# Hand pitcher pump for cisterns and shallow wells

**Who needs it**
Households, cabins and gardens with a cistern or shallow well and no power. They want a hand-worked suction pump that stands on the counter or well cover and pours from an open spout. No delivery under pressure is needed.

**Goals**
- Lifts water from 6.5 m below the spout.
- Fills 10 litres in 30 full strokes or fewer.
- Needs no more than 100 N at the grip at that lift.
- Restarts after standing dry when the user pours in a jug of water.
- Can be emptied against frost by hand, without tools.
- The handle can be set behind the spout or to either side, to suit the room.
- Worn seals can be changed on site with hand tools, while the pump's foot and pipe stay in place.

**What it must fit**
- Drop pipe: 1-1/4 NPT male (ASME B1.20.1), coming up from below.
- Wooden counter or well cover, with the pump fixed from above. It must hold when someone pulls up with 100 N on the fully raised handle.
- A vessel 200 mm across and 200 mm tall stands on the same counter, centred under the spout's lip.

**Limits**
- Footprint within 240 x 240 mm.
- Works under a shelf 520 mm above the counter.
- The handle reaches no more than 500 mm from the pump's centreline.
- Mass up to 12.5 kg, so that one person can fit it.

**Environment**
Outdoors or in an unheated room: rain, frost, and water with some silt.

**Volume**
4,000 a year.

## Design

### Ten litres in thirty strokes, with 100 N

Ten litres in 30 strokes is 0.33 litres a stroke. A lift of 6.5 m is 0.64 bar. I design the parts for 0.75 bar, which leaves something for friction in the pipe.

Bore and lever have to be settled together. A 3 inch bore (76.2 mm) has 4,560 mm² of area, so an 85 mm stroke sweeps 0.39 litres. A 2-1/2 inch bore with the same stroke gives 0.27 litres, or 38 strokes. A 3-1/2 inch bore fills faster, but with the lever below it takes about 103 N. I take 3 inches.

The suction pull at 6.5 m is 0.064 x 4,560 = 290 N. The leather cup that seals the plunger adds drag. With 11 mm of lip pressed on the bore and friction of 0.3, that is 239 x 11 x 0.064 x 0.3 = 50 N. The handle's short arm is 73 mm from pivot to rod, and the hand works about 335 mm from the pivot. At mid-stroke, where the arm lies level and the leverage is worst, the hand needs 340 x 73 / 335 = 74 N, plus about 4 N for the pivots.

A 100 mm arm would take this over 100 N. A 55 mm arm would need 101° of swing for the same stroke, where mine needs 71.5°.

### One cap that carries the lever

The handle must work behind the spout or on either side. Ears cast on the barrel would mean a different body for each side. I put them on a cap that turns on the bowl's rim and is locked by one set screw. The screw's dog point stands 3.5 mm deep in a groove round the rim. With its lock nut slackened, one turn back frees the cap to swivel, and the dog still holds it down. Taken further out, the screw releases cap and plunger together, which gives access to the cup.

The pivot stands 66 mm from the axis, directly over the rim, so the pumping load goes straight down into the wall. The worst load is the opposite one. If someone pulls up with 100 N on the raised handle, the plunger bottoms and the short arm, now 62 mm, pushes it down with 540 N. The cap is then pulled up with 640 N. The set screw sits under the pivot and takes this as 20 MPa of shear in its 6.35 mm dog. Handling and pumping could work a bare screw loose, so a lock nut jams it against a spot face on the cap. A 3/4 inch screw would leave 3 mm under its head, and the nut is 5.6 mm thick. I take a 1 inch screw, which leaves 9.4 mm, so the nut can also be backed off before the screw is turned.

The rod's eye swings on an arc, up to 10 mm off the axis, so the rod rocks by 2.6°. A guided crosshead would keep it straight, but it adds sliding parts outdoors. I let the soft cup take the tilt instead, and keep the plunger's iron nearly 2 mm clear of the bore at full tilt. The rod passes through a slot in the dished cap, and the same slot takes the priming water.

### Two valves, and a way to open both

The lower valve is a tongue cut in a 4 mm leather disc. The disc's outer ring is also the gasket between body and base, squeezed from 4 to 3.4 mm. An iron weight of about 80 g shuts the tongue on a raised seat. The upper valve is a brass poppet, loose in the plunger, with a guided stem and 8 mm of lift. Neither valve has a spring.

For frost I consider a drain cock at the barrel's foot. It would sit on the suction side, where any leak draws air and spoils the lift. Instead the plunger opens the valves itself. Over the last 1.2° of handle lift, a ring under the plunger presses a heel on the flap's weight, 10 mm behind the hinge. The flap tips about 8° and its weight pushes the poppet up 3.5 mm. At 0.64 bar the seat's 46 mm circle holds 106 N, acting 22 mm from the hinge. That needs 106 x 22 / 10 = 233 N from the plunger, or about 43 N at the grip before friction.

### Standing firm, with a vessel in front

The vessel's near edge must clear the foot. A fully round foot of 107 mm radius would run into it, so the front is cut flat at 74 mm from the axis. The spout's lip is 189 mm out, which leaves 115 mm for a vessel of 100 mm radius. The spout's floor falls 1.5° so that it empties.

Pulling up on the raised handle tips the pump about that front edge: 100 N x 475 mm = 47.5 N m. One wood screw at the rear, 173 mm from the edge, takes about 275 N. Two front screws alone, 17 mm from the edge, would take about 1.4 kN each. I use all three. With the handle at the side the lever grows to 508 mm, but the front screw on that side is 188 mm from the far edge and takes no more than 270 N.

### Material and making

Grey iron in green sand suits 4,000 a year. Bowl, spout and bolt lugs come out in one piece, where a welded steel body would need press tools and long seams that rust. Walls of about 4.5 to 6.4 mm and two windows in the base hold the mass down.

- **Base:** one core forms the hollow and windows. The seat and pipe thread are machined, and the bolt holes tapped in a jig.
- **Body:** parted through the spout, with one core, then bored. Its lug slots are open outwards, so they draw from the sand.
- **Cap and handle:** sand cast, with milled ears and fork. The handle is cast flat.
- **Plunger:** holder and cage are cast, turned and threaded. The poppet is forged brass. The rod is 10 mm steel bar with one end hammered flat for the eye.
- **Leathers:** the flap is die-cut and the cup is drawn wet over a punch.
- **Pivot and rod bolts:** turned from square bar, with a shoulder for the nut, so that tightening doesn't load the iron fork, which has 2 mm of play. The pivot bolt's shank is only as long as the ears are wide, 48.5 mm, and must be made slightly longer to spare them too.

I buy the base bolts, washers, nuts, set screw, pipe nipple and the stainless screw and washer for the flap.

### Putting it together

Screw the nipple into the base and the weight to the flap. Lay the flap on its seat, lower the body over it and tighten the two base bolts by turns. Build the plunger: cup and poppet on the holder, then the cage, then the rod with its lock nut. Push it into the bore from above. Lower the cap over the rod's eye. Turn in the set screw with its nut run back to the head, then tighten the nut against the cap. Last come the handle, the pivot bolt and the rod bolt. Until the pivot bolt is in, the handle has to be held by hand.

### Check against the brief

- **Lift of 6.5 m:** to be tested. It depends on soaked, tight leathers.
- **10 litres in 30 strokes:** 27 by swept volume, leaving out the drain travel. Leakage past the valves is to be tested.
- **100 N at the grip:** estimated at just under 80 N, and a little over 90 N at 0.75 bar. To be tested with worn pivots.
- **Restart with a jug of water:** the way in is there. To be tested after a long dry spell.
- **Emptying by hand:** to be tested. Nothing latches the handle up, so with a worn cup it must be held there. A foot valve on the pipe would keep the water in, unless it has a weep hole.
- **Handle position:** met, 148° each way from straight behind.
- **Seals on site:** met. One screw with its lock nut frees the cup's plunger, and two bolts free the flap. Under a 520 mm shelf the plunger can't be drawn out upwards, so there the body is unbolted and taken away with the plunger in it.
- **Pipe:** met. The base's 1-1/4 NPT socket takes the male drop pipe directly. If the nipple stays in, a coupling has to join it to the pipe.
- **Fixing:** about 275 N on the rear screw. The hold in the customer's wood is to be tested.
- **Vessel:** met, with 235 mm under the lip for its 200 mm, and 115 mm in front of the foot for its radius of 100 mm.
- **Footprint:** met, 214 x 181 mm within 240 x 240 mm.
- **Shelf:** met, 472 mm at the highest point of the handle's travel, under 520 mm.
- **Handle reach:** met, about 434 mm of the 500 mm allowed.
- **Mass:** met, 11.0 kg with the nipple, against 12.5 kg.
- **Rain, frost and silt:** paint and zinc protect the iron, but the bore and the lower valve's seat are bare. The set screw, the pivot and rod bolts, their nuts and the nipple are only blackened, and need zinc against the rain. Wear from silt is to be tested.

There are two weak spots, and both stay open. A user who lifts the handle hard to its stop on every stroke lets some water back down the pipe. The handle needs a stop just short of the drain travel, which the user can swing aside; the model has none yet. And a single set screw holds the cap, so the screw and its lock nut must be kept tight: if the screw works out, a hard pull on the raised handle throws cap and lever up at the user. Before release the cap must get a second hold on the rim, such as another dog screw in the groove.

design.py (build123d, millimetres) builds the pieces and their assembly, and ends with product, the parts list, where each made piece names the folder of its shop programs. Its other words: bodies: what moves as one, the first standing still; joints: a tree, each at 0 in the pose drawn; after: joints that move first; holds_by: the pair that keeps a setting, or hand, or load; stops: copies that meet at the end of a range; loops: pins that close a linkage; followers: pushed along until they touch; order: each copy with the way it comes from, and how far; show: about six seconds of the product at work; stands: false if it is held, hung or bolted down; mounted: what a wall, door or bench holds; comes_out: pulls right out; along: threaded on before the wire is fixed; pushed: stays until it is moved on; limbs: a latch, tab or flap that bends as part of its piece; yearly: how many are made in a year; spec: the ratings, loads, sizes and flows of such a product.

FILE: design.py
"""Cast iron pitcher pump with a 3 inch bore. The spout points to +y, the handle to -y."""
from math import asin, atan2, cos, degrees, hypot, radians, sin, tan

from build123d import *


INCH = 25.4
ON_FLOOR = (Align.CENTER, Align.CENTER, Align.MIN)
HANGING = (Align.CENTER, Align.CENTER, Align.MAX)

# Threads: major diameter, pitch
UNC_3_8 = (3 / 8 * INCH, INCH / 16)
UNC_5_16 = (5 / 16 * INCH, INCH / 18)
ROD_THREAD, WEIGHT_THREAD, CAGE_THREAD = (10, 1.5), (6, 1), (48, 2)

# Inlet: 1-1/4 NPT to ASME B1.20.1. E1 is the pitch diameter at the socket's mouth, where a pipe is hand tight after L1.
PIPE_D, NPT_PITCH, NPT_TAPER = 42.2, INCH / 11.5, 1 / 16
NPT_E1, NPT_L1, NPT_HEIGHT, NPT_L = 40.218, 10.67, 0.8 * NPT_PITCH, 19
NPT = (round(NPT_E1 + NPT_HEIGHT - NPT_TAPER * NPT_L, 1), NPT_PITCH)  # cut on the taper, drawn plain at its small end's major diameter

# Base. An outline is a list of corners, (u, v) or (u, v, fillet radius).
BASE_H, FOOT_R, FOOT_T, WALL = 100, 107, 7, 4.5
SKIRT = [(0, 0), (93, 0), (90, 14, 4), (81, 22, 20), (72, 82, 15), (52.5, 91.5, 7), (52, BASE_H), (0, BASE_H)]
LEG_W, WINDOW_Z, WINDOW_TOP, WINDOW_Y = 40, 18, 73, 30
BOLT_X, BOSS_R, BOSS_FLARE = 60, 12, 10
BOLTS = [(BOLT_X, 0), (-BOLT_X, 0)]
BOLT_TAP, BOLT_DRILL, TAP_DRILL = 17, 20, 8
PIPE_Z, PIPE_BOSS_R, PIPE_DEPTH, PORT_D = 67, 30, 22, 34
HOLLOW = [(0, 0), (90, 0), (86.5, 9, 4), (76, 19, 20), (67.5, 78.5, 11), (48, 89, 8), (41, 94, 4), (PIPE_BOSS_R + 1, 94, 4), (PIPE_BOSS_R, PIPE_Z, 2), (0, PIPE_Z)]
FRONT_Y, FRONT_LEAN, FOOT_FRONT, FOOT_TAPER = 68, 11, 74, 12  # flat front under the spout
MOUNT_R, MOUNT_ANGLES = 99, (270, 35, 145)  # one screw behind the leg; two at the front corners
MOUNT_D, MOUNT_SINK = 6.6, 11  # for 6 mm countersunk wood screws to DIN 7997
MOUNTS = [(MOUNT_R * cos(radians(angle)), MOUNT_R * sin(radians(angle))) for angle in MOUNT_ANGLES]
SPIGOT_D, SPIGOT_H, SEAT_R, LAND_R = 89, 3, 23, 36  # valve seat and gasket land
SEAT_GROOVE = [(LAND_R - 2, BASE_H + 0.5, 3), (SEAT_R + 2, BASE_H + 0.5, 3)]

# Leathers
LEATHER, SQUEEZE = 4, 0.6
TONGUE_R, RING_R, HINGE_W, HINGE_Y = 26, 37.5, 28, -22
CUP_H, CUP_HOLE, CUP_BEND = 20, 47, 9
CUP_HEEL_R, CUP_LIP_R = 37.6, 38.8  # 3 inch cup, whose lip presses on the bore
CUP_OUTSIDE = [(CUP_HEEL_R, 0, CUP_BEND), (CUP_LIP_R, CUP_H)]
CUP_INSIDE = [(CUP_LIP_R - LEATHER, CUP_H), (CUP_HEEL_R - LEATHER + 0.25, LEATHER, CUP_BEND - LEATHER)]

# Body, from its foot
COLLAR_R, BARREL_R, BARREL_H = 47.8, 44.5, 136
RIM_R, RIM_Z, BODY_H = 71.5, 218, 237
LEAD_IN = 1.5  # chamfers on the rim and in the cap
BOWL = [(0, 0), (50, 0), (COLLAR_R, 13), (COLLAR_R, 20, 6), (BARREL_R, 24, 4), (BARREL_R, BARREL_H, 2),
        (50.5, 140, 9), (57.5, 194, 50), (RIM_R, 214.5, 6), (RIM_R, BODY_H - LEAD_IN), (RIM_R - LEAD_IN, BODY_H), (0, BODY_H)]
LUG_X, LUG_W, LUG_TIP, LUG_H, LUG_SLOT = 70, 35, 27, 14.5, 11
BORE, BORE_H = 3 * INCH, 138
RECESS_D, RECESS_H = SPIGOT_D + 0.4, 5  # holds the flap and centres on the base
BOWL_INSIDE = [(BORE / 2 + 2, BORE_H + 5.5), (46, 144, 3), (52.5, 195, 50), (63, 212, 8), (63, BODY_H)]  # the rim bears the set screw
GROOVE_Z, GROOVE_W, GROOVE_R = 227, 6.7, 68  # takes the set screw's dog point, which holds the cap down
SPOUT_W, SPOUT_BELLY, SPOUT_Y, SPOUT_FALL = 60, 23, 189, 1.5
SPOUT_SIDE = [(0, 130), (SPOUT_Y + 1, 130), (SPOUT_Y - 11, 196, 38), (106, 202, 40), (80, 215, 15), (0, 217)]

# Cap, from the face that lies on the rim
CAP_R, CAP_BOTTOM, CAP_SHOULDER, CAP_TOP = 80, -18, 3.5, 11.5
PIVOT_Y, PIVOT_H, PIVOT_HOLE = -66, 69.5, 12
BRACKET_Y, BRACKET_W, BRACKET_TIP = -85, 47, -28
BRACKET = [(-BRACKET_W / 2, CAP_SHOULDER), (-15, -13, 30), (0, BRACKET_TIP - 4, 8), (15, -13, 30), (BRACKET_W / 2, CAP_SHOULDER)]
EAR_R, RIB_R, EAR_GAP, EAR_SPAN = 15.5, 11.5, 26, 48.5
GAP_DEPTH, PAD_DEPTH = 20, 13  # the ears are faced to so far below the pivot
EAR_PLATE = ((10, BRACKET_W / 2, PIVOT_Y - BRACKET_Y), (11.4, 20, EAR_R))  # inner x, outer x, half length: at the root, at the pivot
EAR_RIB = ((15, 27.5, RIB_R + 2), (16, EAR_SPAN / 2 + 1.7, RIB_R))
BRIDGE_W, BRIDGE_H = 30, 34
BRIDGE = [(BRACKET_Y + 0.3, CAP_SHOULDER), (-58, CAP_SHOULDER), (-73, BRIDGE_H, 4), (BRACKET_Y + 2, BRIDGE_H, 2)]
CAP_SEAT_R, CAP_SEAT_W = RIM_R + 0.5, 12
JAM_FACE_R, JAM_FACE_DEPTH = 9, 1  # spot face for the set screw's lock nut
SLOT_L, SLOT_W = 46, 17
DISH = [(0, -8.5), (26, -8.5, 50), (62, CAP_TOP, 8)]  # takes the priming water
CAP_UNDER = [(CAP_SEAT_R - 1.6, CAP_BOTTOM), (CAP_SEAT_R - 2.2, -1.6, 2), (64, -1.6), (62.5, 3, 1), (57, 2.5, 2), (27.3, -13, 55), (0, -13)]

# Handle, from the pivot. The bar's rows are (y, z, width, depth).
EYE_Y, EYE_Z, EYE_HOLE, FORK_W = 66, 31, 10, 29
BAR = [(EYE_Y - 2, EYE_Z + 1, 24, 20), (38, 41, 26.5, 21), (8, 42, 27, 23), (-23, 28, 26, 24), (-52, 2, 23.5, 24),
       (-74, -37, 21, 23), (-87, -79, 20, 22), (-102, -120, 19, 21), (-124, -159, 18, 20), (-151, -197, 17, 20),
       (-177, -232, 17, 20), (-194, -267, 16.5, 20), (-200, -298, 16, 19)]
HUB_R, HUB_W, WEB_T = 16, 24, 8
FORK_R, FORK_SLOT, FORK_DEPTH, SLOT_CUTTER = 17, 6, 20, 100
NECK = [(0, 6, 11, 11), (2, 21, 9.5, 8), (8, 35, 10, 14)]  # y, z and half axes
WEB = [(0, -8), (6, 36), (-22, 22), (-47, -1), (-69, -38), (-51, -15, 9), (-28.3, -39, 3), (-21, -12, 10)]  # ends in the stop heel

# Shoulder bolts: thread, length, across flats, height of head, hole, length of shank.
# The plain shank carries the whole joint, and the nut seats on its end, so it can't crack the iron ears or fork.
PIVOT_BOLT = (UNC_3_8, 58, 14, 6.5, PIVOT_HOLE, EAR_SPAN)
ROD_BOLT = (UNC_5_16, 40.5, 12, 5, EYE_HOLE, FORK_W + 2)
BOLT_PLAY, BOLT_RELIEF, BOLT_CHAMFER = 0.15, 2, 1

# Plunger, from the cup's underside
FLANGE_R, FLANGE_T, NECK_H, NECK_CHAMFER = 35, 5, 16, 1.3
TRIP_R, TRIP_H = 29, 6  # a ring under the flange, which meets the flap's heel however it is turned
GUIDE_R, GUIDE_TOP, GUIDE_D = 7.5, 10, 8
CROSS_BAR_W, CROSS_BAR_H = 8, 9
POPPET_R, POPPET_T, LIFT = 20.5, 5, 8
STEM_D, STEM_L, STEM_CHAMFER = GUIDE_D - 0.3, 27, 0.8
CAGE_R, CAGE_RING, CAGE_H, CAGE_BOSS_R, CAGE_LEG_W = 30, 12, 46, 10, 10
CAGE_LEG = [(CAGE_R - 0.3, CAGE_RING - 3), (CAGE_R - 1, 30, 10), (6, 42), (6, 31), (24, 27, 4), (24.3, CAGE_RING - 3)]
TAKE_UP = 2  # a counterbore lets the cage follow a thin or settled cup
CAGE_Z = LEATHER - SQUEEZE
CAGE_STOP = NECK_H + POPPET_T + LIFT - CAGE_Z
ROD_D, ROD_IN, ROD_THREAD_L = 10, 16, 24
ROD_FLAT, ROD_END = 32, 12  # the hammered eye

# Flap weight. To drain the pump the plunger bears on its heel, behind the hinge: it tips, and lifts the poppet's stem.
WEIGHT_R, WEIGHT_T = 21, 8
HEEL_Y, HEEL_UNDER, NOSE_Z, NOSE_R, NOSE_W = -32, 4.5, 7, 2, 12  # the nose lies low and far back, so that friction can't lock it
HEEL = [(0, 1 - WEIGHT_R, 15), (HEEL_UNDER, HEEL_Y - NOSE_R - 1, 16), (NOSE_Z, HEEL_Y - NOSE_R - 0.5, 15)]  # z, back, width
DRAIN_GAP, DRAIN_LIFT = 8, 3.5  # from the leather to the plunger, and the poppet's lift, when the plunger lies on the tipped weight

# Bought parts. Bolts: thread, length, sides, across flats, height. Nuts: no length. Rings: outside, bore, height.
BASE_BOLT = (UNC_3_8, 1.25 * INCH, 6, 14.3, 6)
PIVOT_NUT, ROD_NUT = (UNC_3_8, 4, 15.9, 8.3), (UNC_5_16, 4, 14.3, 6.7)
BASE_WASHER = (24, 10.5, 2)
NIPPLE_BORE, NIPPLE_L = 35, 2.5 * INCH
NIPPLE_THREAD, NIPPLE_RUN_OUT, NIPPLE_IN = 18, 25.6, NPT_L1 + 2 * NPT_PITCH  # made up two turns past hand tight
SET_SCREW, DOG_D, DOG_L = (UNC_3_8, INCH, 4, 9.5, 7), INCH / 4, 3 / 16 * INCH
JAM_NUT = (UNC_3_8, 6, 14.3, 5.6)  # locks the set screw
FLAP_SCREW, FLAP_WASHER = (WEIGHT_THREAD, 12, 6, 10, 4), (18, 6.4, 1.6)
LOCK_NUT = (ROD_THREAD, 6, 16, 5)

# Travel: the plunger's stroke, and degrees of handle, flap and cap
STROKE, DOWN, FLAP_OPEN, SWIVEL = 85, 15, 20, 148
ARM, ARM_ANGLE = hypot(EYE_Y, EYE_Z), degrees(atan2(EYE_Z, EYE_Y))
EYE_LOW = ARM * sin(radians(ARM_ANGLE + DOWN)) - STROKE
UP = round(ARM_ANGLE - degrees(asin(EYE_LOW / ARM)), 1)

# Heights in the pump
SEAT_Z = BASE_H + SPIGOT_H
BODY_Z = SEAT_Z + LEATHER - SQUEEZE - RECESS_H
CAP_Z = BODY_Z + BODY_H
PIVOT_Z = CAP_Z + PIVOT_H
CUP_Z = round(SEAT_Z + LEATHER + DRAIN_GAP + TRIP_H + FLANGE_T + EYE_Z - EYE_LOW, 1)
ROD_Z = CUP_Z + CAGE_Z + CAGE_H - ROD_IN
ROD_L = PIVOT_Z + EYE_Z + ROD_END - ROD_Z


def outline(corners):
    """A face through corners (u, v) or (u, v, fillet radius)."""
    with BuildSketch() as sketch:
        Polygon(*(c[:2] for c in corners), align=None)
        for u, v, radius in (c for c in corners if len(c) == 3):
            fillet(sketch.vertices().sort_by_distance((u, v, 0))[0], radius)
    face = sketch.face()
    return face if face.normal_at().Z > 0 else -face


def turned(corners):
    """The outline revolved about z."""
    return Solid.revolve(Plane.YZ * outline(corners), 360, Axis.Z)


def drafted(face, width, draft=2):
    """A face of the y-z plane, drawn out to both sides with draft."""
    with BuildPart() as block:
        extrude(Plane.YZ * face, width / 2, dir=(1, 0, 0), taper=draft)
        mirror(about=Plane.YZ)
    return block.part


def front_plane(y):
    return Plane((0, y, 0), x_dir=(1, 0, 0), z_dir=Vector(0, -1, 0).rotate(Axis.X, FRONT_LEAN))


def base_outside():
    """The base before it is cored out."""
    side_x, side_y = FOOT_R * cos(radians(FOOT_TAPER)), FOOT_R * sin(radians(FOOT_TAPER))
    corner_x = side_x - (FOOT_FRONT - side_y) * tan(radians(FOOT_TAPER))
    with BuildPart() as foot:
        with BuildSketch():
            Circle(FOOT_R)
            split(bisect_by=Plane.XZ.offset(-side_y))
            add(outline([(-side_x, side_y), (side_x, side_y), (corner_x, FOOT_FRONT, 18), (-corner_x, FOOT_FRONT, 18)]))
        extrude(amount=FOOT_T, taper=3)
        fillet(foot.edges().group_by(Axis.Z)[-1], 2.5)
    with BuildPart() as base:
        add(turned(SKIRT))
        split(bisect_by=front_plane(FRONT_Y))
        fillet(base.faces().filter_by(front_plane(FRONT_Y)).edges().filter_by_position(Axis.Z, 1, 95), 4)
        for side in (1, -1):  # bolt bosses
            with BuildSketch(Plane.XY.offset(WINDOW_TOP)), Locations((side * (BOLT_X - BOSS_FLARE), 0)):
                Circle(BOSS_R + BOSS_FLARE)
            with BuildSketch(Plane.XY.offset(BASE_H)), Locations((side * BOLT_X, 0)):
                Circle(BOSS_R)
            loft()
            fillet(base.edges(Select.NEW).filter_by_position(Axis.Z, 0, BASE_H - 0.1), 5)
        add(foot.part)
        fillet(base.edges(Select.NEW).group_by(Axis.Z)[-1], 2.5)
    return base.part


def base_hollow():
    """The room under the base, round the pipe boss and the bolt bosses."""
    with BuildPart() as hollow:
        add(turned(HOLLOW))
        split(bisect_by=front_plane(FRONT_Y - WALL))
        fillet(hollow.faces().filter_by(front_plane(FRONT_Y)).edges().filter_by_position(Axis.Z, 0.1, BASE_H), 2.5)
        with Locations(Pos(0, 0, WINDOW_TOP + 2)), Locations(BOLTS):
            Cone(9.5, 11, 20, align=ON_FLOOR, mode=Mode.SUBTRACT)
    return hollow.part


def base_windows():
    far = FOOT_R + 10
    from_behind = outline([(LEG_W / 2 + 2, WINDOW_Z, 26), (far, WINDOW_Z), (far, WINDOW_TOP), (LEG_W / 2 - 1, WINDOW_TOP, 16)])
    from_side = outline([(-far, WINDOW_Z), (WINDOW_Y, WINDOW_Z, 22), (WINDOW_Y, WINDOW_TOP, 22), (-far, WINDOW_TOP)])
    with BuildPart() as windows:
        extrude(Plane.XZ * from_behind, far, both=True)
        extrude(Plane.YZ * from_side, far, both=True, mode=Mode.INTERSECT)
        Cylinder(PORT_D, BASE_H, align=ON_FLOOR, mode=Mode.SUBTRACT)  # spares the pipe boss
        mirror(about=Plane.YZ)
    return windows.part


def base_shell():
    with BuildPart() as shell:
        add(base_outside())
        add(base_hollow(), mode=Mode.SUBTRACT)
        add(base_windows(), mode=Mode.SUBTRACT)
        fillet(shell.edges(Select.NEW), 1.8)
    return shell.part


def make_base():
    with BuildPart() as base:
        add(base_shell())
        add(turned([(0, BASE_H), (SPIGOT_D / 2, BASE_H), (SPIGOT_D / 2, SEAT_Z), (LAND_R, SEAT_Z), *SEAT_GROOVE, (SEAT_R, SEAT_Z), (0, SEAT_Z)]))
        with Locations((0, 0, PIPE_Z)):
            Cylinder(NPT[0] / 2, PIPE_DEPTH, align=ON_FLOOR, mode=Mode.SUBTRACT)
            Cone(PIPE_D / 2, PIPE_D / 2 - 2, 2, align=ON_FLOOR, mode=Mode.SUBTRACT)
            Cylinder(PORT_D / 2, BASE_H, align=ON_FLOOR, mode=Mode.SUBTRACT)
        with Locations(Pos(0, 0, BASE_H)), Locations(BOLTS):
            Hole(UNC_3_8[0] / 2, BOLT_TAP)
            Hole(TAP_DRILL / 2, BOLT_DRILL)
        with Locations(Pos(0, 0, FOOT_T)), Locations(MOUNTS):
            CounterSinkHole(MOUNT_D / 2, MOUNT_SINK / 2, counter_sink_angle=90)
    return base.part


def trough(wall, side):
    """The spout's section, so far inside its skin, drawn out along its fall and trimmed to a side view."""
    fall = tan(radians(SPOUT_FALL))
    with BuildPart() as spout:
        with BuildSketch(Plane.XZ), Locations((0, BARREL_H + SPOUT_BELLY + 1 + BARREL_R * fall)):
            Ellipse(SPOUT_W / 2 - wall, SPOUT_BELLY - wall)
            Rectangle(SPOUT_W - 2 * wall, 80, align=(Align.CENTER, Align.MIN))
        extrude(amount=SPOUT_Y + 40, dir=(0, 1, -fall))
        add(drafted(outline(side), SPOUT_W + 2), mode=Mode.INTERSECT)
        if not wall:
            fillet(spout.edges(Select.NEW).filter_by_position(Axis.Y, 1, SPOUT_Y + 1), 2.5)
    return spout.part


def spout_channel():
    return trough(WALL, [(0, BARREL_H), (SPOUT_Y + 25, BARREL_H), (SPOUT_Y + 25, RIM_Z + 1), (0, RIM_Z + 1)])


def lug_outline():
    """The two slotted lugs, seen from above."""
    with BuildSketch() as lugs:
        add(outline([(40, -LUG_W / 2), (LUG_X, -LUG_TIP / 2, 5), (LUG_X, -LUG_SLOT / 2 - 0.5, 1.5), (BOLT_X - 6, -LUG_SLOT / 2, 5),
                     (BOLT_X - 6, LUG_SLOT / 2, 5), (LUG_X, LUG_SLOT / 2 + 0.5, 1.5), (LUG_X, LUG_TIP / 2, 5), (40, LUG_W / 2)]))
        mirror(about=Plane.YZ)
    return lugs.sketch


def body_outside():
    """Barrel, bowl, spout and lugs before they are cored out."""
    with BuildPart() as body:
        add(turned(BOWL))
        add(trough(0, SPOUT_SIDE))
        fillet(body.edges(Select.NEW), 2)
        extrude(lug_outline(), LUG_H, dir=(0, 0, 1))
        fillet(body.edges(Select.NEW).filter_by_position(Axis.Z, 0.1, LUG_H - 0.1), 5)
    return body.part


def make_body():
    with BuildPart() as body:
        add(body_outside())
        add(turned([(0, 0), (BORE / 2, 0), (BORE / 2, BORE_H), *BOWL_INSIDE, (0, BODY_H)]), mode=Mode.SUBTRACT)
        add(spout_channel(), mode=Mode.SUBTRACT)
        Cylinder(RECESS_D / 2, RECESS_H, align=ON_FLOOR, mode=Mode.SUBTRACT)
        with BuildSketch(Plane.XY.offset(GROOVE_Z)):
            Circle(RIM_R + 1)
            Circle(GROOVE_R, mode=Mode.SUBTRACT)
        extrude(amount=GROOVE_W / 2, both=True, mode=Mode.SUBTRACT)
    return body.part


def cap_bracket():
    """The V under the ears, which holds the set screw's thread."""
    with BuildPart() as bracket:
        extrude(Plane.XZ.offset(60) * outline(BRACKET), 30)
        split(bisect_by=Plane((0, BRACKET_Y, CAP_SHOULDER), z_dir=Vector(0, 1, 0).rotate(Axis.X, 1.5)))
        fillet(bracket.faces().sort_by(Axis.Y)[0].edges().sort_by(Axis.Z)[:-1], 2.5)
        with Locations((0, 0, CAP_SHOULDER)):
            Cone(CAP_SEAT_R - 0.7, CAP_SEAT_R - 2.3, 40, align=HANGING, mode=Mode.SUBTRACT)
    return bracket.part


def cap_ears():
    """Two ribbed ears, and the bridge between them that stops the handle."""
    with BuildPart() as ears:
        for sections in (EAR_PLATE, EAR_RIB):
            for z, (inner, outer, half) in zip((CAP_SHOULDER, PIVOT_H), sections):
                with BuildSketch(Plane.XY.offset(z)) as section, Locations(((inner + outer) / 2, PIVOT_Y)):
                    RectangleRounded(outer - inner, 2 * half, 2.5)
            loft()
            rear_half = split(section.sketch, Plane.XZ.offset(-PIVOT_Y), mode=Mode.PRIVATE)
            revolve(rear_half, Axis((0, PIVOT_Y, PIVOT_H), (-1, 0, 0)), 180)
        mirror(about=Plane.YZ)
        extrude(Plane.YZ * outline(BRIDGE), BRIDGE_W / 2, both=True)
    return ears.part


def rod_slot():
    with BuildPart() as slot:
        with BuildSketch():
            SlotOverall(SLOT_L, SLOT_W, rotation=90)
        extrude(amount=-34, taper=2)
    return slot.part


def cap_casting():
    """The cap as cast, with stock on its seat and on the faces of its ears."""
    with BuildPart() as cap:
        add(turned([*DISH, (74, CAP_TOP, 14), (CAP_R, CAP_SHOULDER), (CAP_R - 1, CAP_BOTTOM, 2), *CAP_UNDER]))
        add(cap_bracket())
        fillet(cap.edges(Select.NEW).filter_by_position(Axis.Z, CAP_BOTTOM + 1, CAP_SHOULDER - 1).filter_by_position(Axis.Y, BRACKET_Y, -74), 2.5)
        add(cap_ears())
        fillet(cap.edges(Select.NEW).filter_by_position(Axis.Z, CAP_SHOULDER + 0.1, CAP_TOP + 5), 1.5)
        add(rod_slot(), mode=Mode.SUBTRACT)
    return cap.part


def make_cap():
    with BuildPart() as cap:
        add(cap_casting())
        add(turned([(CAP_SEAT_R - CAP_SEAT_W, 0), (CAP_SEAT_R, 0), (CAP_SEAT_R, CAP_BOTTOM + LEAD_IN), (CAP_SEAT_R + LEAD_IN, CAP_BOTTOM),
                    (CAP_SEAT_R + LEAD_IN, BRACKET_TIP - 1), (CAP_SEAT_R - CAP_SEAT_W, BRACKET_TIP - 1)]), mode=Mode.SUBTRACT)
        with Locations((0, PIVOT_Y, PIVOT_H - GAP_DEPTH)):
            Box(EAR_GAP, 60, 60, align=ON_FLOOR, mode=Mode.SUBTRACT)
        with Locations((0, PIVOT_Y, PIVOT_H - PAD_DEPTH)), GridLocations(EAR_SPAN + 10, 0, 2, 1):
            Box(10, 60, 60, align=ON_FLOOR, mode=Mode.SUBTRACT)
        with Locations(Plane.YZ * Pos(PIVOT_Y, PIVOT_H)):
            Hole(PIVOT_HOLE / 2)
        with Locations(Plane.XZ.offset(-BRACKET_Y) * Pos(0, GROOVE_Z - BODY_H)):
            CounterBoreHole(UNC_3_8[0] / 2, JAM_FACE_R, JAM_FACE_DEPTH, 16)
    return cap.part

def handle_casting():
    spine = Edge.make_spline([(0, y, z) for y, z, _, _ in BAR])
    with BuildPart() as handle:
        for y, z, width, depth in BAR:
            plane = Plane((0, y, z), x_dir=(1, 0, 0), z_dir=spine.tangent_at(spine.param_at_point((0, y, z))))
            with BuildSketch(plane) as section:  # crowned back and belly, fluted sides
                Ellipse(0.72 * width, depth / 2)
                Rectangle(width, 2 * depth, mode=Mode.INTERSECT)
                fillet(section.vertices(), 3)
                with GridLocations(1.25 * width, 0, 2, 1):
                    Ellipse(0.41 * width, 0.225 * depth, mode=Mode.SUBTRACT)
        loft()
        half = split(section.sketch, Plane(plane.origin, z_dir=plane.y_dir), mode=Mode.PRIVATE)
        revolve(half, Axis(plane.origin, plane.x_dir), 180)
        for y, z, across, along in NECK:
            with BuildSketch(Plane.XY.offset(z)), Locations((0, y)):
                Ellipse(across, along)
        loft()
        add(drafted(outline(WEB), WEB_T))
        for y, z, radius, width in ((0, 0, HUB_R, HUB_W), (EYE_Y, EYE_Z, FORK_R, FORK_W)):
            with Locations(Plane.YZ * Pos(y, z)):
                add(turned([(0, -width / 2), (radius - 0.5, -width / 2, 2.5), (radius, 0), (radius - 0.5, width / 2, 2.5), (0, width / 2)]))
    return handle.part


def make_handle():
    with BuildPart() as handle:
        add(handle_casting())
        with Locations(Plane.YZ):
            with Locations((EYE_Y - FORK_DEPTH + SLOT_CUTTER / 2, EYE_Z)):
                Cylinder(SLOT_CUTTER / 2, FORK_SLOT, mode=Mode.SUBTRACT)
            Hole(PIVOT_HOLE / 2)
            with Locations((EYE_Y, EYE_Z)):
                Hole(EYE_HOLE / 2)
    return handle.part


def make_rod():
    with BuildPart() as rod:
        Cylinder(ROD_D / 2, ROD_L - ROD_FLAT - 1.2 * ROD_D, align=ON_FLOOR)
        with BuildSketch(rod.faces().sort_by(Axis.Z)[-1]):
            Circle(ROD_D / 2)
        with BuildSketch(Plane.XY.offset(ROD_L - ROD_FLAT)) as flat:
            Rectangle(0.4 * ROD_D, 1.96 * ROD_D)
        loft()
        extrude(flat.sketch, ROD_FLAT)
        with Locations(Plane.YZ * Pos(0, ROD_L - ROD_END)):
            Hole(EYE_HOLE / 2)
    return rod.part


def cage_legs():
    leg = drafted(outline(CAGE_LEG), CAGE_LEG_W)
    return [leg, leg.mirror(Plane.XZ)]


def make_cage():
    with BuildPart() as cage:
        add(turned([(CAGE_THREAD[0] / 2, 0), (CAGE_R, 0), (CAGE_R, CAGE_RING - 1, 2), (CAGE_THREAD[0] / 2, CAGE_RING)]))
        add(cage_legs())
        with Locations((0, 0, CAGE_STOP)):
            Cylinder(CAGE_BOSS_R, CAGE_H - CAGE_STOP, align=ON_FLOOR)
        Cylinder(CAGE_THREAD[0] / 2 + 0.25, TAKE_UP, align=ON_FLOOR, mode=Mode.SUBTRACT)
        Hole(ROD_THREAD[0] / 2)
    return cage.part


def make_cup_holder():
    with BuildPart() as holder:
        add(turned([(PORT_D / 2 - 0.5, -FLANGE_T), (TRIP_R, -FLANGE_T, 2), (TRIP_R + 0.5, -FLANGE_T - TRIP_H), (FLANGE_R - 0.2, -FLANGE_T - TRIP_H),
                    (FLANGE_R, -FLANGE_T), (FLANGE_R - 0.2, 0), (CAGE_THREAD[0] / 2, 0), (CAGE_THREAD[0] / 2, NECK_H - NECK_CHAMFER),
                    (CAGE_THREAD[0] / 2 - NECK_CHAMFER, NECK_H), (PORT_D / 2 + 0.3, NECK_H)]))
        with BuildSketch(Plane.XY.offset(-FLANGE_T)):  # takes a pin spanner, and carries the stem's guide
            Rectangle(PORT_D + 6, CROSS_BAR_W)
        extrude(amount=CROSS_BAR_H, taper=2)
        with Locations((0, 0, -FLANGE_T)):
            Cone(GUIDE_R, GUIDE_R - 0.5, FLANGE_T + GUIDE_TOP, align=ON_FLOOR)
        Hole(GUIDE_D / 2)
    return holder.part


def make_poppet():
    with BuildPart() as poppet:
        Cone(POPPET_R - 0.3, POPPET_R, POPPET_T, align=ON_FLOOR)
        Cylinder(STEM_D / 2, STEM_L, align=HANGING)
        chamfer(poppet.edges().sort_by(Axis.Z)[0], STEM_CHAMFER)
    return poppet.part


def make_cup():
    with BuildPart() as cup:
        add(turned([(CUP_HOLE / 2, 0), *CUP_OUTSIDE, *CUP_INSIDE, (CUP_HOLE / 2, LEATHER, LEATHER - 0.1)]))
    return cup.part


def flap_slot():
    """A C round the tongue, which leaves a wide hinge."""
    with BuildSketch() as slot:
        Circle(RING_R)
        Circle(TONGUE_R, mode=Mode.SUBTRACT)
        with Locations((0, -RING_R)):
            Rectangle(HINGE_W, 2 * RING_R, mode=Mode.SUBTRACT)
        fillet(slot.vertices().filter_by_position(Axis.Y, -RING_R, -1), 3)
    return slot.sketch


def make_flap():
    with BuildPart() as flap:
        with BuildSketch():
            Circle(SPIGOT_D / 2)
            add(flap_slot(), mode=Mode.SUBTRACT)
            Circle(WEIGHT_THREAD[0] / 2, mode=Mode.SUBTRACT)
        extrude(amount=LEATHER)
    return flap.part


def make_flap_weight():
    with BuildPart() as weight:
        add(turned([(0, 0), (WEIGHT_R - 0.5, 0), (WEIGHT_R, HEEL_UNDER), (WEIGHT_R - 0.5, WEIGHT_T, 2), (0, WEIGHT_T)]))
        for z, back, width in HEEL:
            with BuildSketch(Plane.XY.offset(z)):
                RectangleRounded(width, -back, 2, align=(Align.CENTER, Align.MAX))
        loft(ruled=True)
        with Locations(Pos(0, HEEL_Y, NOSE_Z) * Rot(0, 90, 0)):
            Cylinder(NOSE_R, NOSE_W)
        Hole(WEIGHT_THREAD[0] / 2)
    return weight.part


def head_blank(sides, flats, height):
    """A square or hexagon head with chamfered corners."""
    with BuildPart() as head:
        with BuildSketch():
            RegularPolygon(flats / 2, sides, major_radius=False, rotation=180 / sides)
        extrude(amount=height)
        add(turned([(0, 0), (flats, 0), (flats, height - flats / 4), (0.48 * flats, height), (0, height)]), mode=Mode.INTERSECT)
    return head.part


def make_bolt(thread, length, sides, flats, height):
    with BuildPart() as bolt:
        add(head_blank(sides, flats, height))
        Cylinder(thread[0] / 2, length, align=HANGING)
        chamfer(bolt.edges().sort_by(Axis.Z)[0], 0.8)
    return bolt.part


def make_shoulder_bolt(thread, length, flats, height, hole, shank):
    size, pitch = thread
    shank_r, neck_r = (hole - BOLT_PLAY) / 2, size / 2 - 0.65 * pitch
    with BuildPart() as bolt:
        add(head_blank(4, flats, height))
        add(turned([(0, 0), (shank_r, 0), (shank_r, -shank), (neck_r, -shank), (neck_r, -shank - BOLT_RELIEF), (size / 2, -shank - BOLT_RELIEF),
                    (size / 2, BOLT_CHAMFER - length), (size / 2 - BOLT_CHAMFER, -length), (0, -length)]))
    return bolt.part


def make_set_screw():
    thread, length, *head = SET_SCREW
    with BuildPart() as screw:
        add(make_bolt(thread, length - DOG_L, *head))
        Cylinder(DOG_D / 2, length, align=HANGING)
    return screw.part


def make_nipple():
    with BuildPart() as nipple:
        add(turned([(0, 0), (NPT[0] / 2, 0), (NPT[0] / 2, -NIPPLE_THREAD), (PIPE_D / 2, -NIPPLE_RUN_OUT), (PIPE_D / 2, -NIPPLE_L), (0, -NIPPLE_L)]))
        Hole(NIPPLE_BORE / 2)
    return nipple.part


def make_nut(thread, sides, flats, height):
    with BuildPart() as nut:
        add(head_blank(sides, flats, height))
        Hole(thread[0] / 2)
    return nut.part


def make_ring(outer, bore, height):
    with BuildPart() as ring:
        Cylinder(outer / 2, height, align=ON_FLOOR)
        Hole(bore / 2)
    return ring.part


def thread(size, male, start, end):
    return {"male": male, "d": size[0], "pitch": size[1], "from": [0, 0, start], "to": [0, 0, end]}


def made(folder, material, finish, *threads):
    return {"folder": folder, "material": material, "finish": finish, "threads": list(threads)}


def bought(name, finish, *threads):
    return {"bought": name, "material": "steel", "finish": finish, "threads": list(threads)}


def made_bolt(folder, sizes):
    return made(folder, "steel C45", DARK, thread(sizes[0], True, -sizes[-1] - BOLT_RELIEF, -sizes[1]))


def bought_nut(name, finish, sizes):
    return bought(name, finish, thread(sizes[0], False, 0, sizes[-1]))


if __name__ == "__main__":
    washer, bolt = make_ring(*BASE_WASHER), make_bolt(*BASE_BOLT)
    assembly = Compound(children=[
        Location() * make_base(),  # Base-1
        Pos(0, 0, PIPE_Z + NIPPLE_IN) * make_nipple(),  # Pipe nipple-1
        Pos(0, 0, SEAT_Z) * make_flap(),  # Flap-1
        Pos(0, 0, SEAT_Z + LEATHER) * make_flap_weight(),  # Flap weight-1
        Pos(0, 0, SEAT_Z - FLAP_WASHER[2]) * make_ring(*FLAP_WASHER),  # Flap washer-1
        Pos(0, 0, SEAT_Z - FLAP_WASHER[2]) * Rot(180, 0, 0) * make_bolt(*FLAP_SCREW),  # Flap screw-1
        Pos(0, 0, BODY_Z) * make_body(),  # Body-1
        *[Pos(x, y, BODY_Z + LUG_H) * washer for x, y in BOLTS],  # Base washer
        *[Pos(x, y, BODY_Z + LUG_H + BASE_WASHER[2]) * Rot(0, 0, 30) * bolt for x, y in BOLTS],  # Base bolt
        Pos(0, 0, CUP_Z) * make_cup_holder(),  # Cup holder-1
        Pos(0, 0, CUP_Z) * make_cup(),  # Cup-1
        Pos(0, 0, CUP_Z + NECK_H) * make_poppet(),  # Poppet-1
        Pos(0, 0, CUP_Z + CAGE_Z) * make_cage(),  # Cage-1
        Pos(0, 0, CUP_Z + CAGE_Z + CAGE_H) * make_nut(*LOCK_NUT),  # Lock nut-1
        Pos(0, 0, ROD_Z) * make_rod(),  # Rod-1
        Pos(0, 0, CAP_Z) * make_cap(),  # Cap-1
        Pos(0, -GROOVE_R - SET_SCREW[1], BODY_Z + GROOVE_Z) * Rot(90, 0, 0) * make_set_screw(),  # Set screw-1
        Pos(0, BRACKET_Y + JAM_FACE_DEPTH, BODY_Z + GROOVE_Z) * Rot(90, 0, 0) * make_nut(*JAM_NUT),  # Jam nut-1
        Pos(0, PIVOT_Y, PIVOT_Z) * make_handle(),  # Handle-1
        Pos(EAR_SPAN / 2, PIVOT_Y, PIVOT_Z) * Rot(0, 90, 45) * make_shoulder_bolt(*PIVOT_BOLT),  # Pivot bolt-1
        Pos(EAR_SPAN / 2 - PIVOT_BOLT[-1], PIVOT_Y, PIVOT_Z) * Rot(0, -90, 45) * make_nut(*PIVOT_NUT),  # Pivot nut-1
        Pos(-FORK_W / 2, PIVOT_Y + EYE_Y, PIVOT_Z + EYE_Z) * Rot(0, -90, 45) * make_shoulder_bolt(*ROD_BOLT),  # Rod bolt-1
        Pos(ROD_BOLT[-1] - FORK_W / 2, PIVOT_Y + EYE_Y, PIVOT_Z + EYE_Z) * Rot(0, 90, 45) * make_nut(*ROD_NUT),  # Rod nut-1
    ])

IRON, RED, ZINC, DARK, TAN = "cast iron", "#b92d18 paint", "zinc steel", "blackened steel", "#8a5a32 leather"
product = {
    "name": "Pitcher pump",
    "yearly": 4000,
    "pieces": {
        "Base": made("base", IRON, RED, thread(NPT, False, PIPE_Z, PIPE_Z + NPT_L)),
        "Body": made("body", IRON, RED),
        "Cap": made("cap", IRON, RED, {**thread(UNC_3_8, False, 0, 0), "from": [0, BRACKET_Y + JAM_FACE_DEPTH, GROOVE_Z - BODY_H], "to": [0, -CAP_SEAT_R, GROOVE_Z - BODY_H]}),  # for the set screw
        "Handle": made("handle", IRON, "#5b4d47 paint"),
        "Rod": made("rod", "mild steel S235", ZINC, thread(ROD_THREAD, True, 0, ROD_THREAD_L)),
        "Cage": made("cage", IRON, ZINC, thread(CAGE_THREAD, False, TAKE_UP, CAGE_RING), thread(ROD_THREAD, False, CAGE_H, CAGE_STOP)),
        "Cup holder": made("cup_holder", IRON, ZINC, thread(CAGE_THREAD, True, NECK_H, CAGE_Z)),
        "Poppet": made("poppet", "brass CW617N", "brass"),
        "Cup": made("cup", "leather", TAN),
        "Flap": made("flap", "leather", TAN),
        "Flap weight": made("flap_weight", IRON, ZINC),
        # The patch locks the screw, and shuts the way along its thread.
        "Flap screw": {"bought": "hexagon screw ISO 4017, M6 x 12, with locking and sealing patch", "material": "stainless steel 304", "finish": "stainless steel",
                       "threads": [thread(WEIGHT_THREAD, True, 0, -FLAP_SCREW[1])]},
        "Flap washer": {"bought": "large washer ISO 7093, 6.4 x 18 x 1.6", "material": "stainless steel 304", "finish": "stainless steel"},
        "Lock nut": {"bought": "ISO4035 M10", "finish": ZINC},
        "Pipe nipple": bought("pipe nipple 1 1/4 NPT, 2-1/2 in long", DARK, thread(NPT, True, 0, -NIPPLE_THREAD)),  # its lower thread, for the drop pipe, is left out
        "Base bolt": bought("hexagon bolt 3/8-16 UNC x 1-1/4 in", RED, thread(UNC_3_8, True, 0, -BASE_BOLT[1])),
        "Base washer": bought("washer BS 4320 form C, 10.5 x 24 x 2", RED),
        "Set screw": bought("square-head set screw 3/8-16 UNC x 1 in, full dog point", DARK, thread(UNC_3_8, True, 0, DOG_L - SET_SCREW[1])),
        "Jam nut": bought_nut("hexagon jam nut 3/8-16 UNC", DARK, JAM_NUT),
        "Pivot bolt": made_bolt("pivot_bolt", PIVOT_BOLT),
        "Pivot nut": bought_nut("square nut 3/8-16 UNC", DARK, PIVOT_NUT),
        "Rod bolt": made_bolt("rod_bolt", ROD_BOLT),
        "Rod nut": bought_nut("square nut 5/16-18 UNC", DARK, ROD_NUT),
    },
    "bodies": {
        "frame": ["Base-1", "Body-1"],
        "cap": ["Cap-1", "Pivot bolt-1", "Pivot nut-1"],
        "set screw": ["Set screw-1", "Jam nut-1"],
        "handle": ["Handle-1", "Rod bolt-1", "Rod nut-1"],
        "plunger": ["Rod-1", "Lock nut-1", "Cage-1", "Cup holder-1", "Cup-1"],
        "poppet": ["Poppet-1"],
    },
    "joints": [
        {"name": "swivel", "type": "hinge", "on": "frame", "moves": "cap", "at": [0, 0, CAP_Z], "axis": [0, 0, 1], "range": [-SWIVEL, SWIVEL], "after": {"lock": 360}, "holds_by": ["Set screw-1", "Body-1"]},
        {"name": "lock", "type": "screw", "on": "cap", "moves": "set screw", "at": [0, BRACKET_Y, BODY_Z + GROOVE_Z], "axis": [0, -1, 0], "pitch": UNC_3_8[1], "range": [0, 3600], "comes_out": True},
        {"name": "handle", "type": "hinge", "on": "cap", "moves": "handle", "at": [0, PIVOT_Y, PIVOT_Z], "axis": [-1, 0, 0], "range": [-DOWN, UP], "holds_by": ["Cup-1", "Body-1"]},
        {"name": "rod", "type": "hinge", "on": "handle", "moves": "plunger", "at": [0, PIVOT_Y + EYE_Y, PIVOT_Z + EYE_Z], "axis": [1, 0, 0]},
        {"name": "poppet", "type": "slide", "on": "plunger", "moves": "poppet", "at": [0, 0, CUP_Z + NECK_H], "axis": [0, 0, 1], "range": [0, LIFT], "holds_by": "load"},
    ],
    "loops": [{"between": ["frame", "plunger"], "type": "slot", "at": [0, 0, CUP_Z + CUP_H - 5], "axis": [1, 0, 0], "along": [0, 0, 1]}],
    # The leather bends along its whole neck, not at a line; suction opens it and its weight shuts it
    "limbs": [{"name": "flap", "of": "Flap-1", "box": [[-TONGUE_R - 0.2, HINGE_Y, -1], [TONGUE_R + 0.2, TONGUE_R + 0.2, LEATHER + 1]], "at": [0, HINGE_Y, SEAT_Z + LEATHER / 2], "axis": [1, 0, 0],
               "range": [0, FLAP_OPEN], "with": ["Flap weight-1", "Flap washer-1", "Flap screw-1"]}],
    # Over the handle's last 1.2 degrees the plunger tips the flap, which lifts the poppet; their weight shuts them again.
    "followers": [{"joint": "flap", "between": ["Flap weight-1", "Cup holder-1"], "pushed": True},
                  {"joint": "poppet", "between": ["Poppet-1", "Flap weight-1"], "pushed": True}],
    "stops": [
        *[{"joint": "swivel", "at": end, "between": ["Cap-1", "Body-1"]} for end in (-SWIVEL, SWIVEL)],
        {"joint": "handle", "at": -DOWN, "between": ["Handle-1", "Cap-1"]},
        {"joint": "handle", "at": UP, "between": ["Cup holder-1", "Flap weight-1"]},
        {"joint": "poppet", "at": 0, "between": ["Poppet-1", "Cup holder-1"]},
        {"joint": "poppet", "at": LIFT, "between": ["Poppet-1", "Cage-1"]},
    ],
    "order": [
        {"put": ["Base-1"]},
        {"put": ["Pipe nipple-1"], "from": [0, 0, -1], "travel": 85},
        {"group": "valve", "steps": [
            {"put": ["Flap weight-1"]},
            {"put": ["Flap-1"], "from": [0, 0, -1], "travel": 10},
            {"put": ["Flap washer-1"], "from": [0, 0, -1], "travel": 10},
            {"put": ["Flap screw-1"], "from": [0, 0, -1], "travel": 20}]},
        {"put": ["@valve"], "from": [0, 0, 1], "travel": 20},
        {"put": ["Body-1"], "from": [0, 0, 1], "travel": 40},
        {"put": ["Base washer-1"], "from": [1, 0, 0], "travel": 30},
        {"put": ["Base washer-2"], "from": [-1, 0, 0], "travel": 30},
        {"put": ["Base bolt-1", "Base bolt-2"], "path": [[0, 0, 35], [0, -90, 0]]},
        {"group": "plunger", "steps": [
            {"put": ["Cup holder-1"]},
            {"put": ["Cup-1"], "from": [0, 0, 1], "travel": 20},
            {"put": ["Poppet-1"], "from": [0, 0, 1], "travel": 40},
            {"put": ["Cage-1"], "from": [0, 0, 1], "travel": 25},
            {"group": "rod", "steps": [{"put": ["Rod-1"]}, {"put": ["Lock nut-1"], "from": [0, 0, -1], "travel": 25}]},
            {"put": ["@rod"], "from": [0, 0, 1], "travel": 20}]},
        {"put": ["@plunger"], "from": [0, 0, 1], "travel": 160},
        {"put": ["Cap-1"], "from": [0, 0, 1], "travel": 150},
        {"group": "lock", "steps": [{"put": ["Set screw-1"]}, {"put": ["Jam nut-1"], "from": [0, 1, 0], "travel": 25}]},
        {"put": ["@lock"], "from": [0, -1, 0], "travel": 20},
        {"put": ["Handle-1"], "from": [0, 0, 1], "travel": 370},
        {"put": ["Pivot bolt-1"], "from": [1, 0, 0], "travel": 130},
        {"put": ["Pivot nut-1"], "from": [-1, 0, 0], "travel": 20},
        {"put": ["Rod bolt-1"], "from": [-1, 0, 0], "travel": 45},
        {"put": ["Rod nut-1"], "from": [1, 0, 0], "travel": 20},
    ],
    "show": [
        {"move": {"poppet": LIFT}, "seconds": 0.2}, {"move": {"handle": UP - 8}, "seconds": 1},
        {"move": {"poppet": 0}, "seconds": 0.2}, {"move": {"handle": -DOWN, "flap": FLAP_OPEN}, "seconds": 1.2},
        {"move": {"flap": 0, "poppet": LIFT}, "seconds": 0.2}, {"move": {"handle": UP}, "seconds": 1.5},
        {"move": {"poppet": DRAIN_LIFT}, "seconds": 0.6},
        {"move": {"handle": 0, "flap": FLAP_OPEN, "poppet": 0}, "seconds": 1.1}, {"move": {"flap": 0}, "seconds": 0.2},
    ],
    "spec": {
        "size": [2 * FOOT_R, None, 465],
        "grams": 11000,
        "mates": [["Base-1", "1 1/4 NPT"]],
        "loads": [{"joint": "handle", "newtons": 100}, {"on": "Cup holder-1", "newtons": 340, "way": [0, 0, -1]}, {"in": "Body-1", "bar": 0.75}],
        "flows": [{"of": "water", "bar": 0.75, "in": [0, 0, PIPE_Z], "out": [0, 48, BODY_Z + BARREL_H + 40],
                   "open": {"flap": FLAP_OPEN, "poppet": LIFT}, "shut": {"flap": 0, "poppet": 0}, "bore": 6}],
    },
    "stands": False,
    "mounted": ["Base-1"],
}
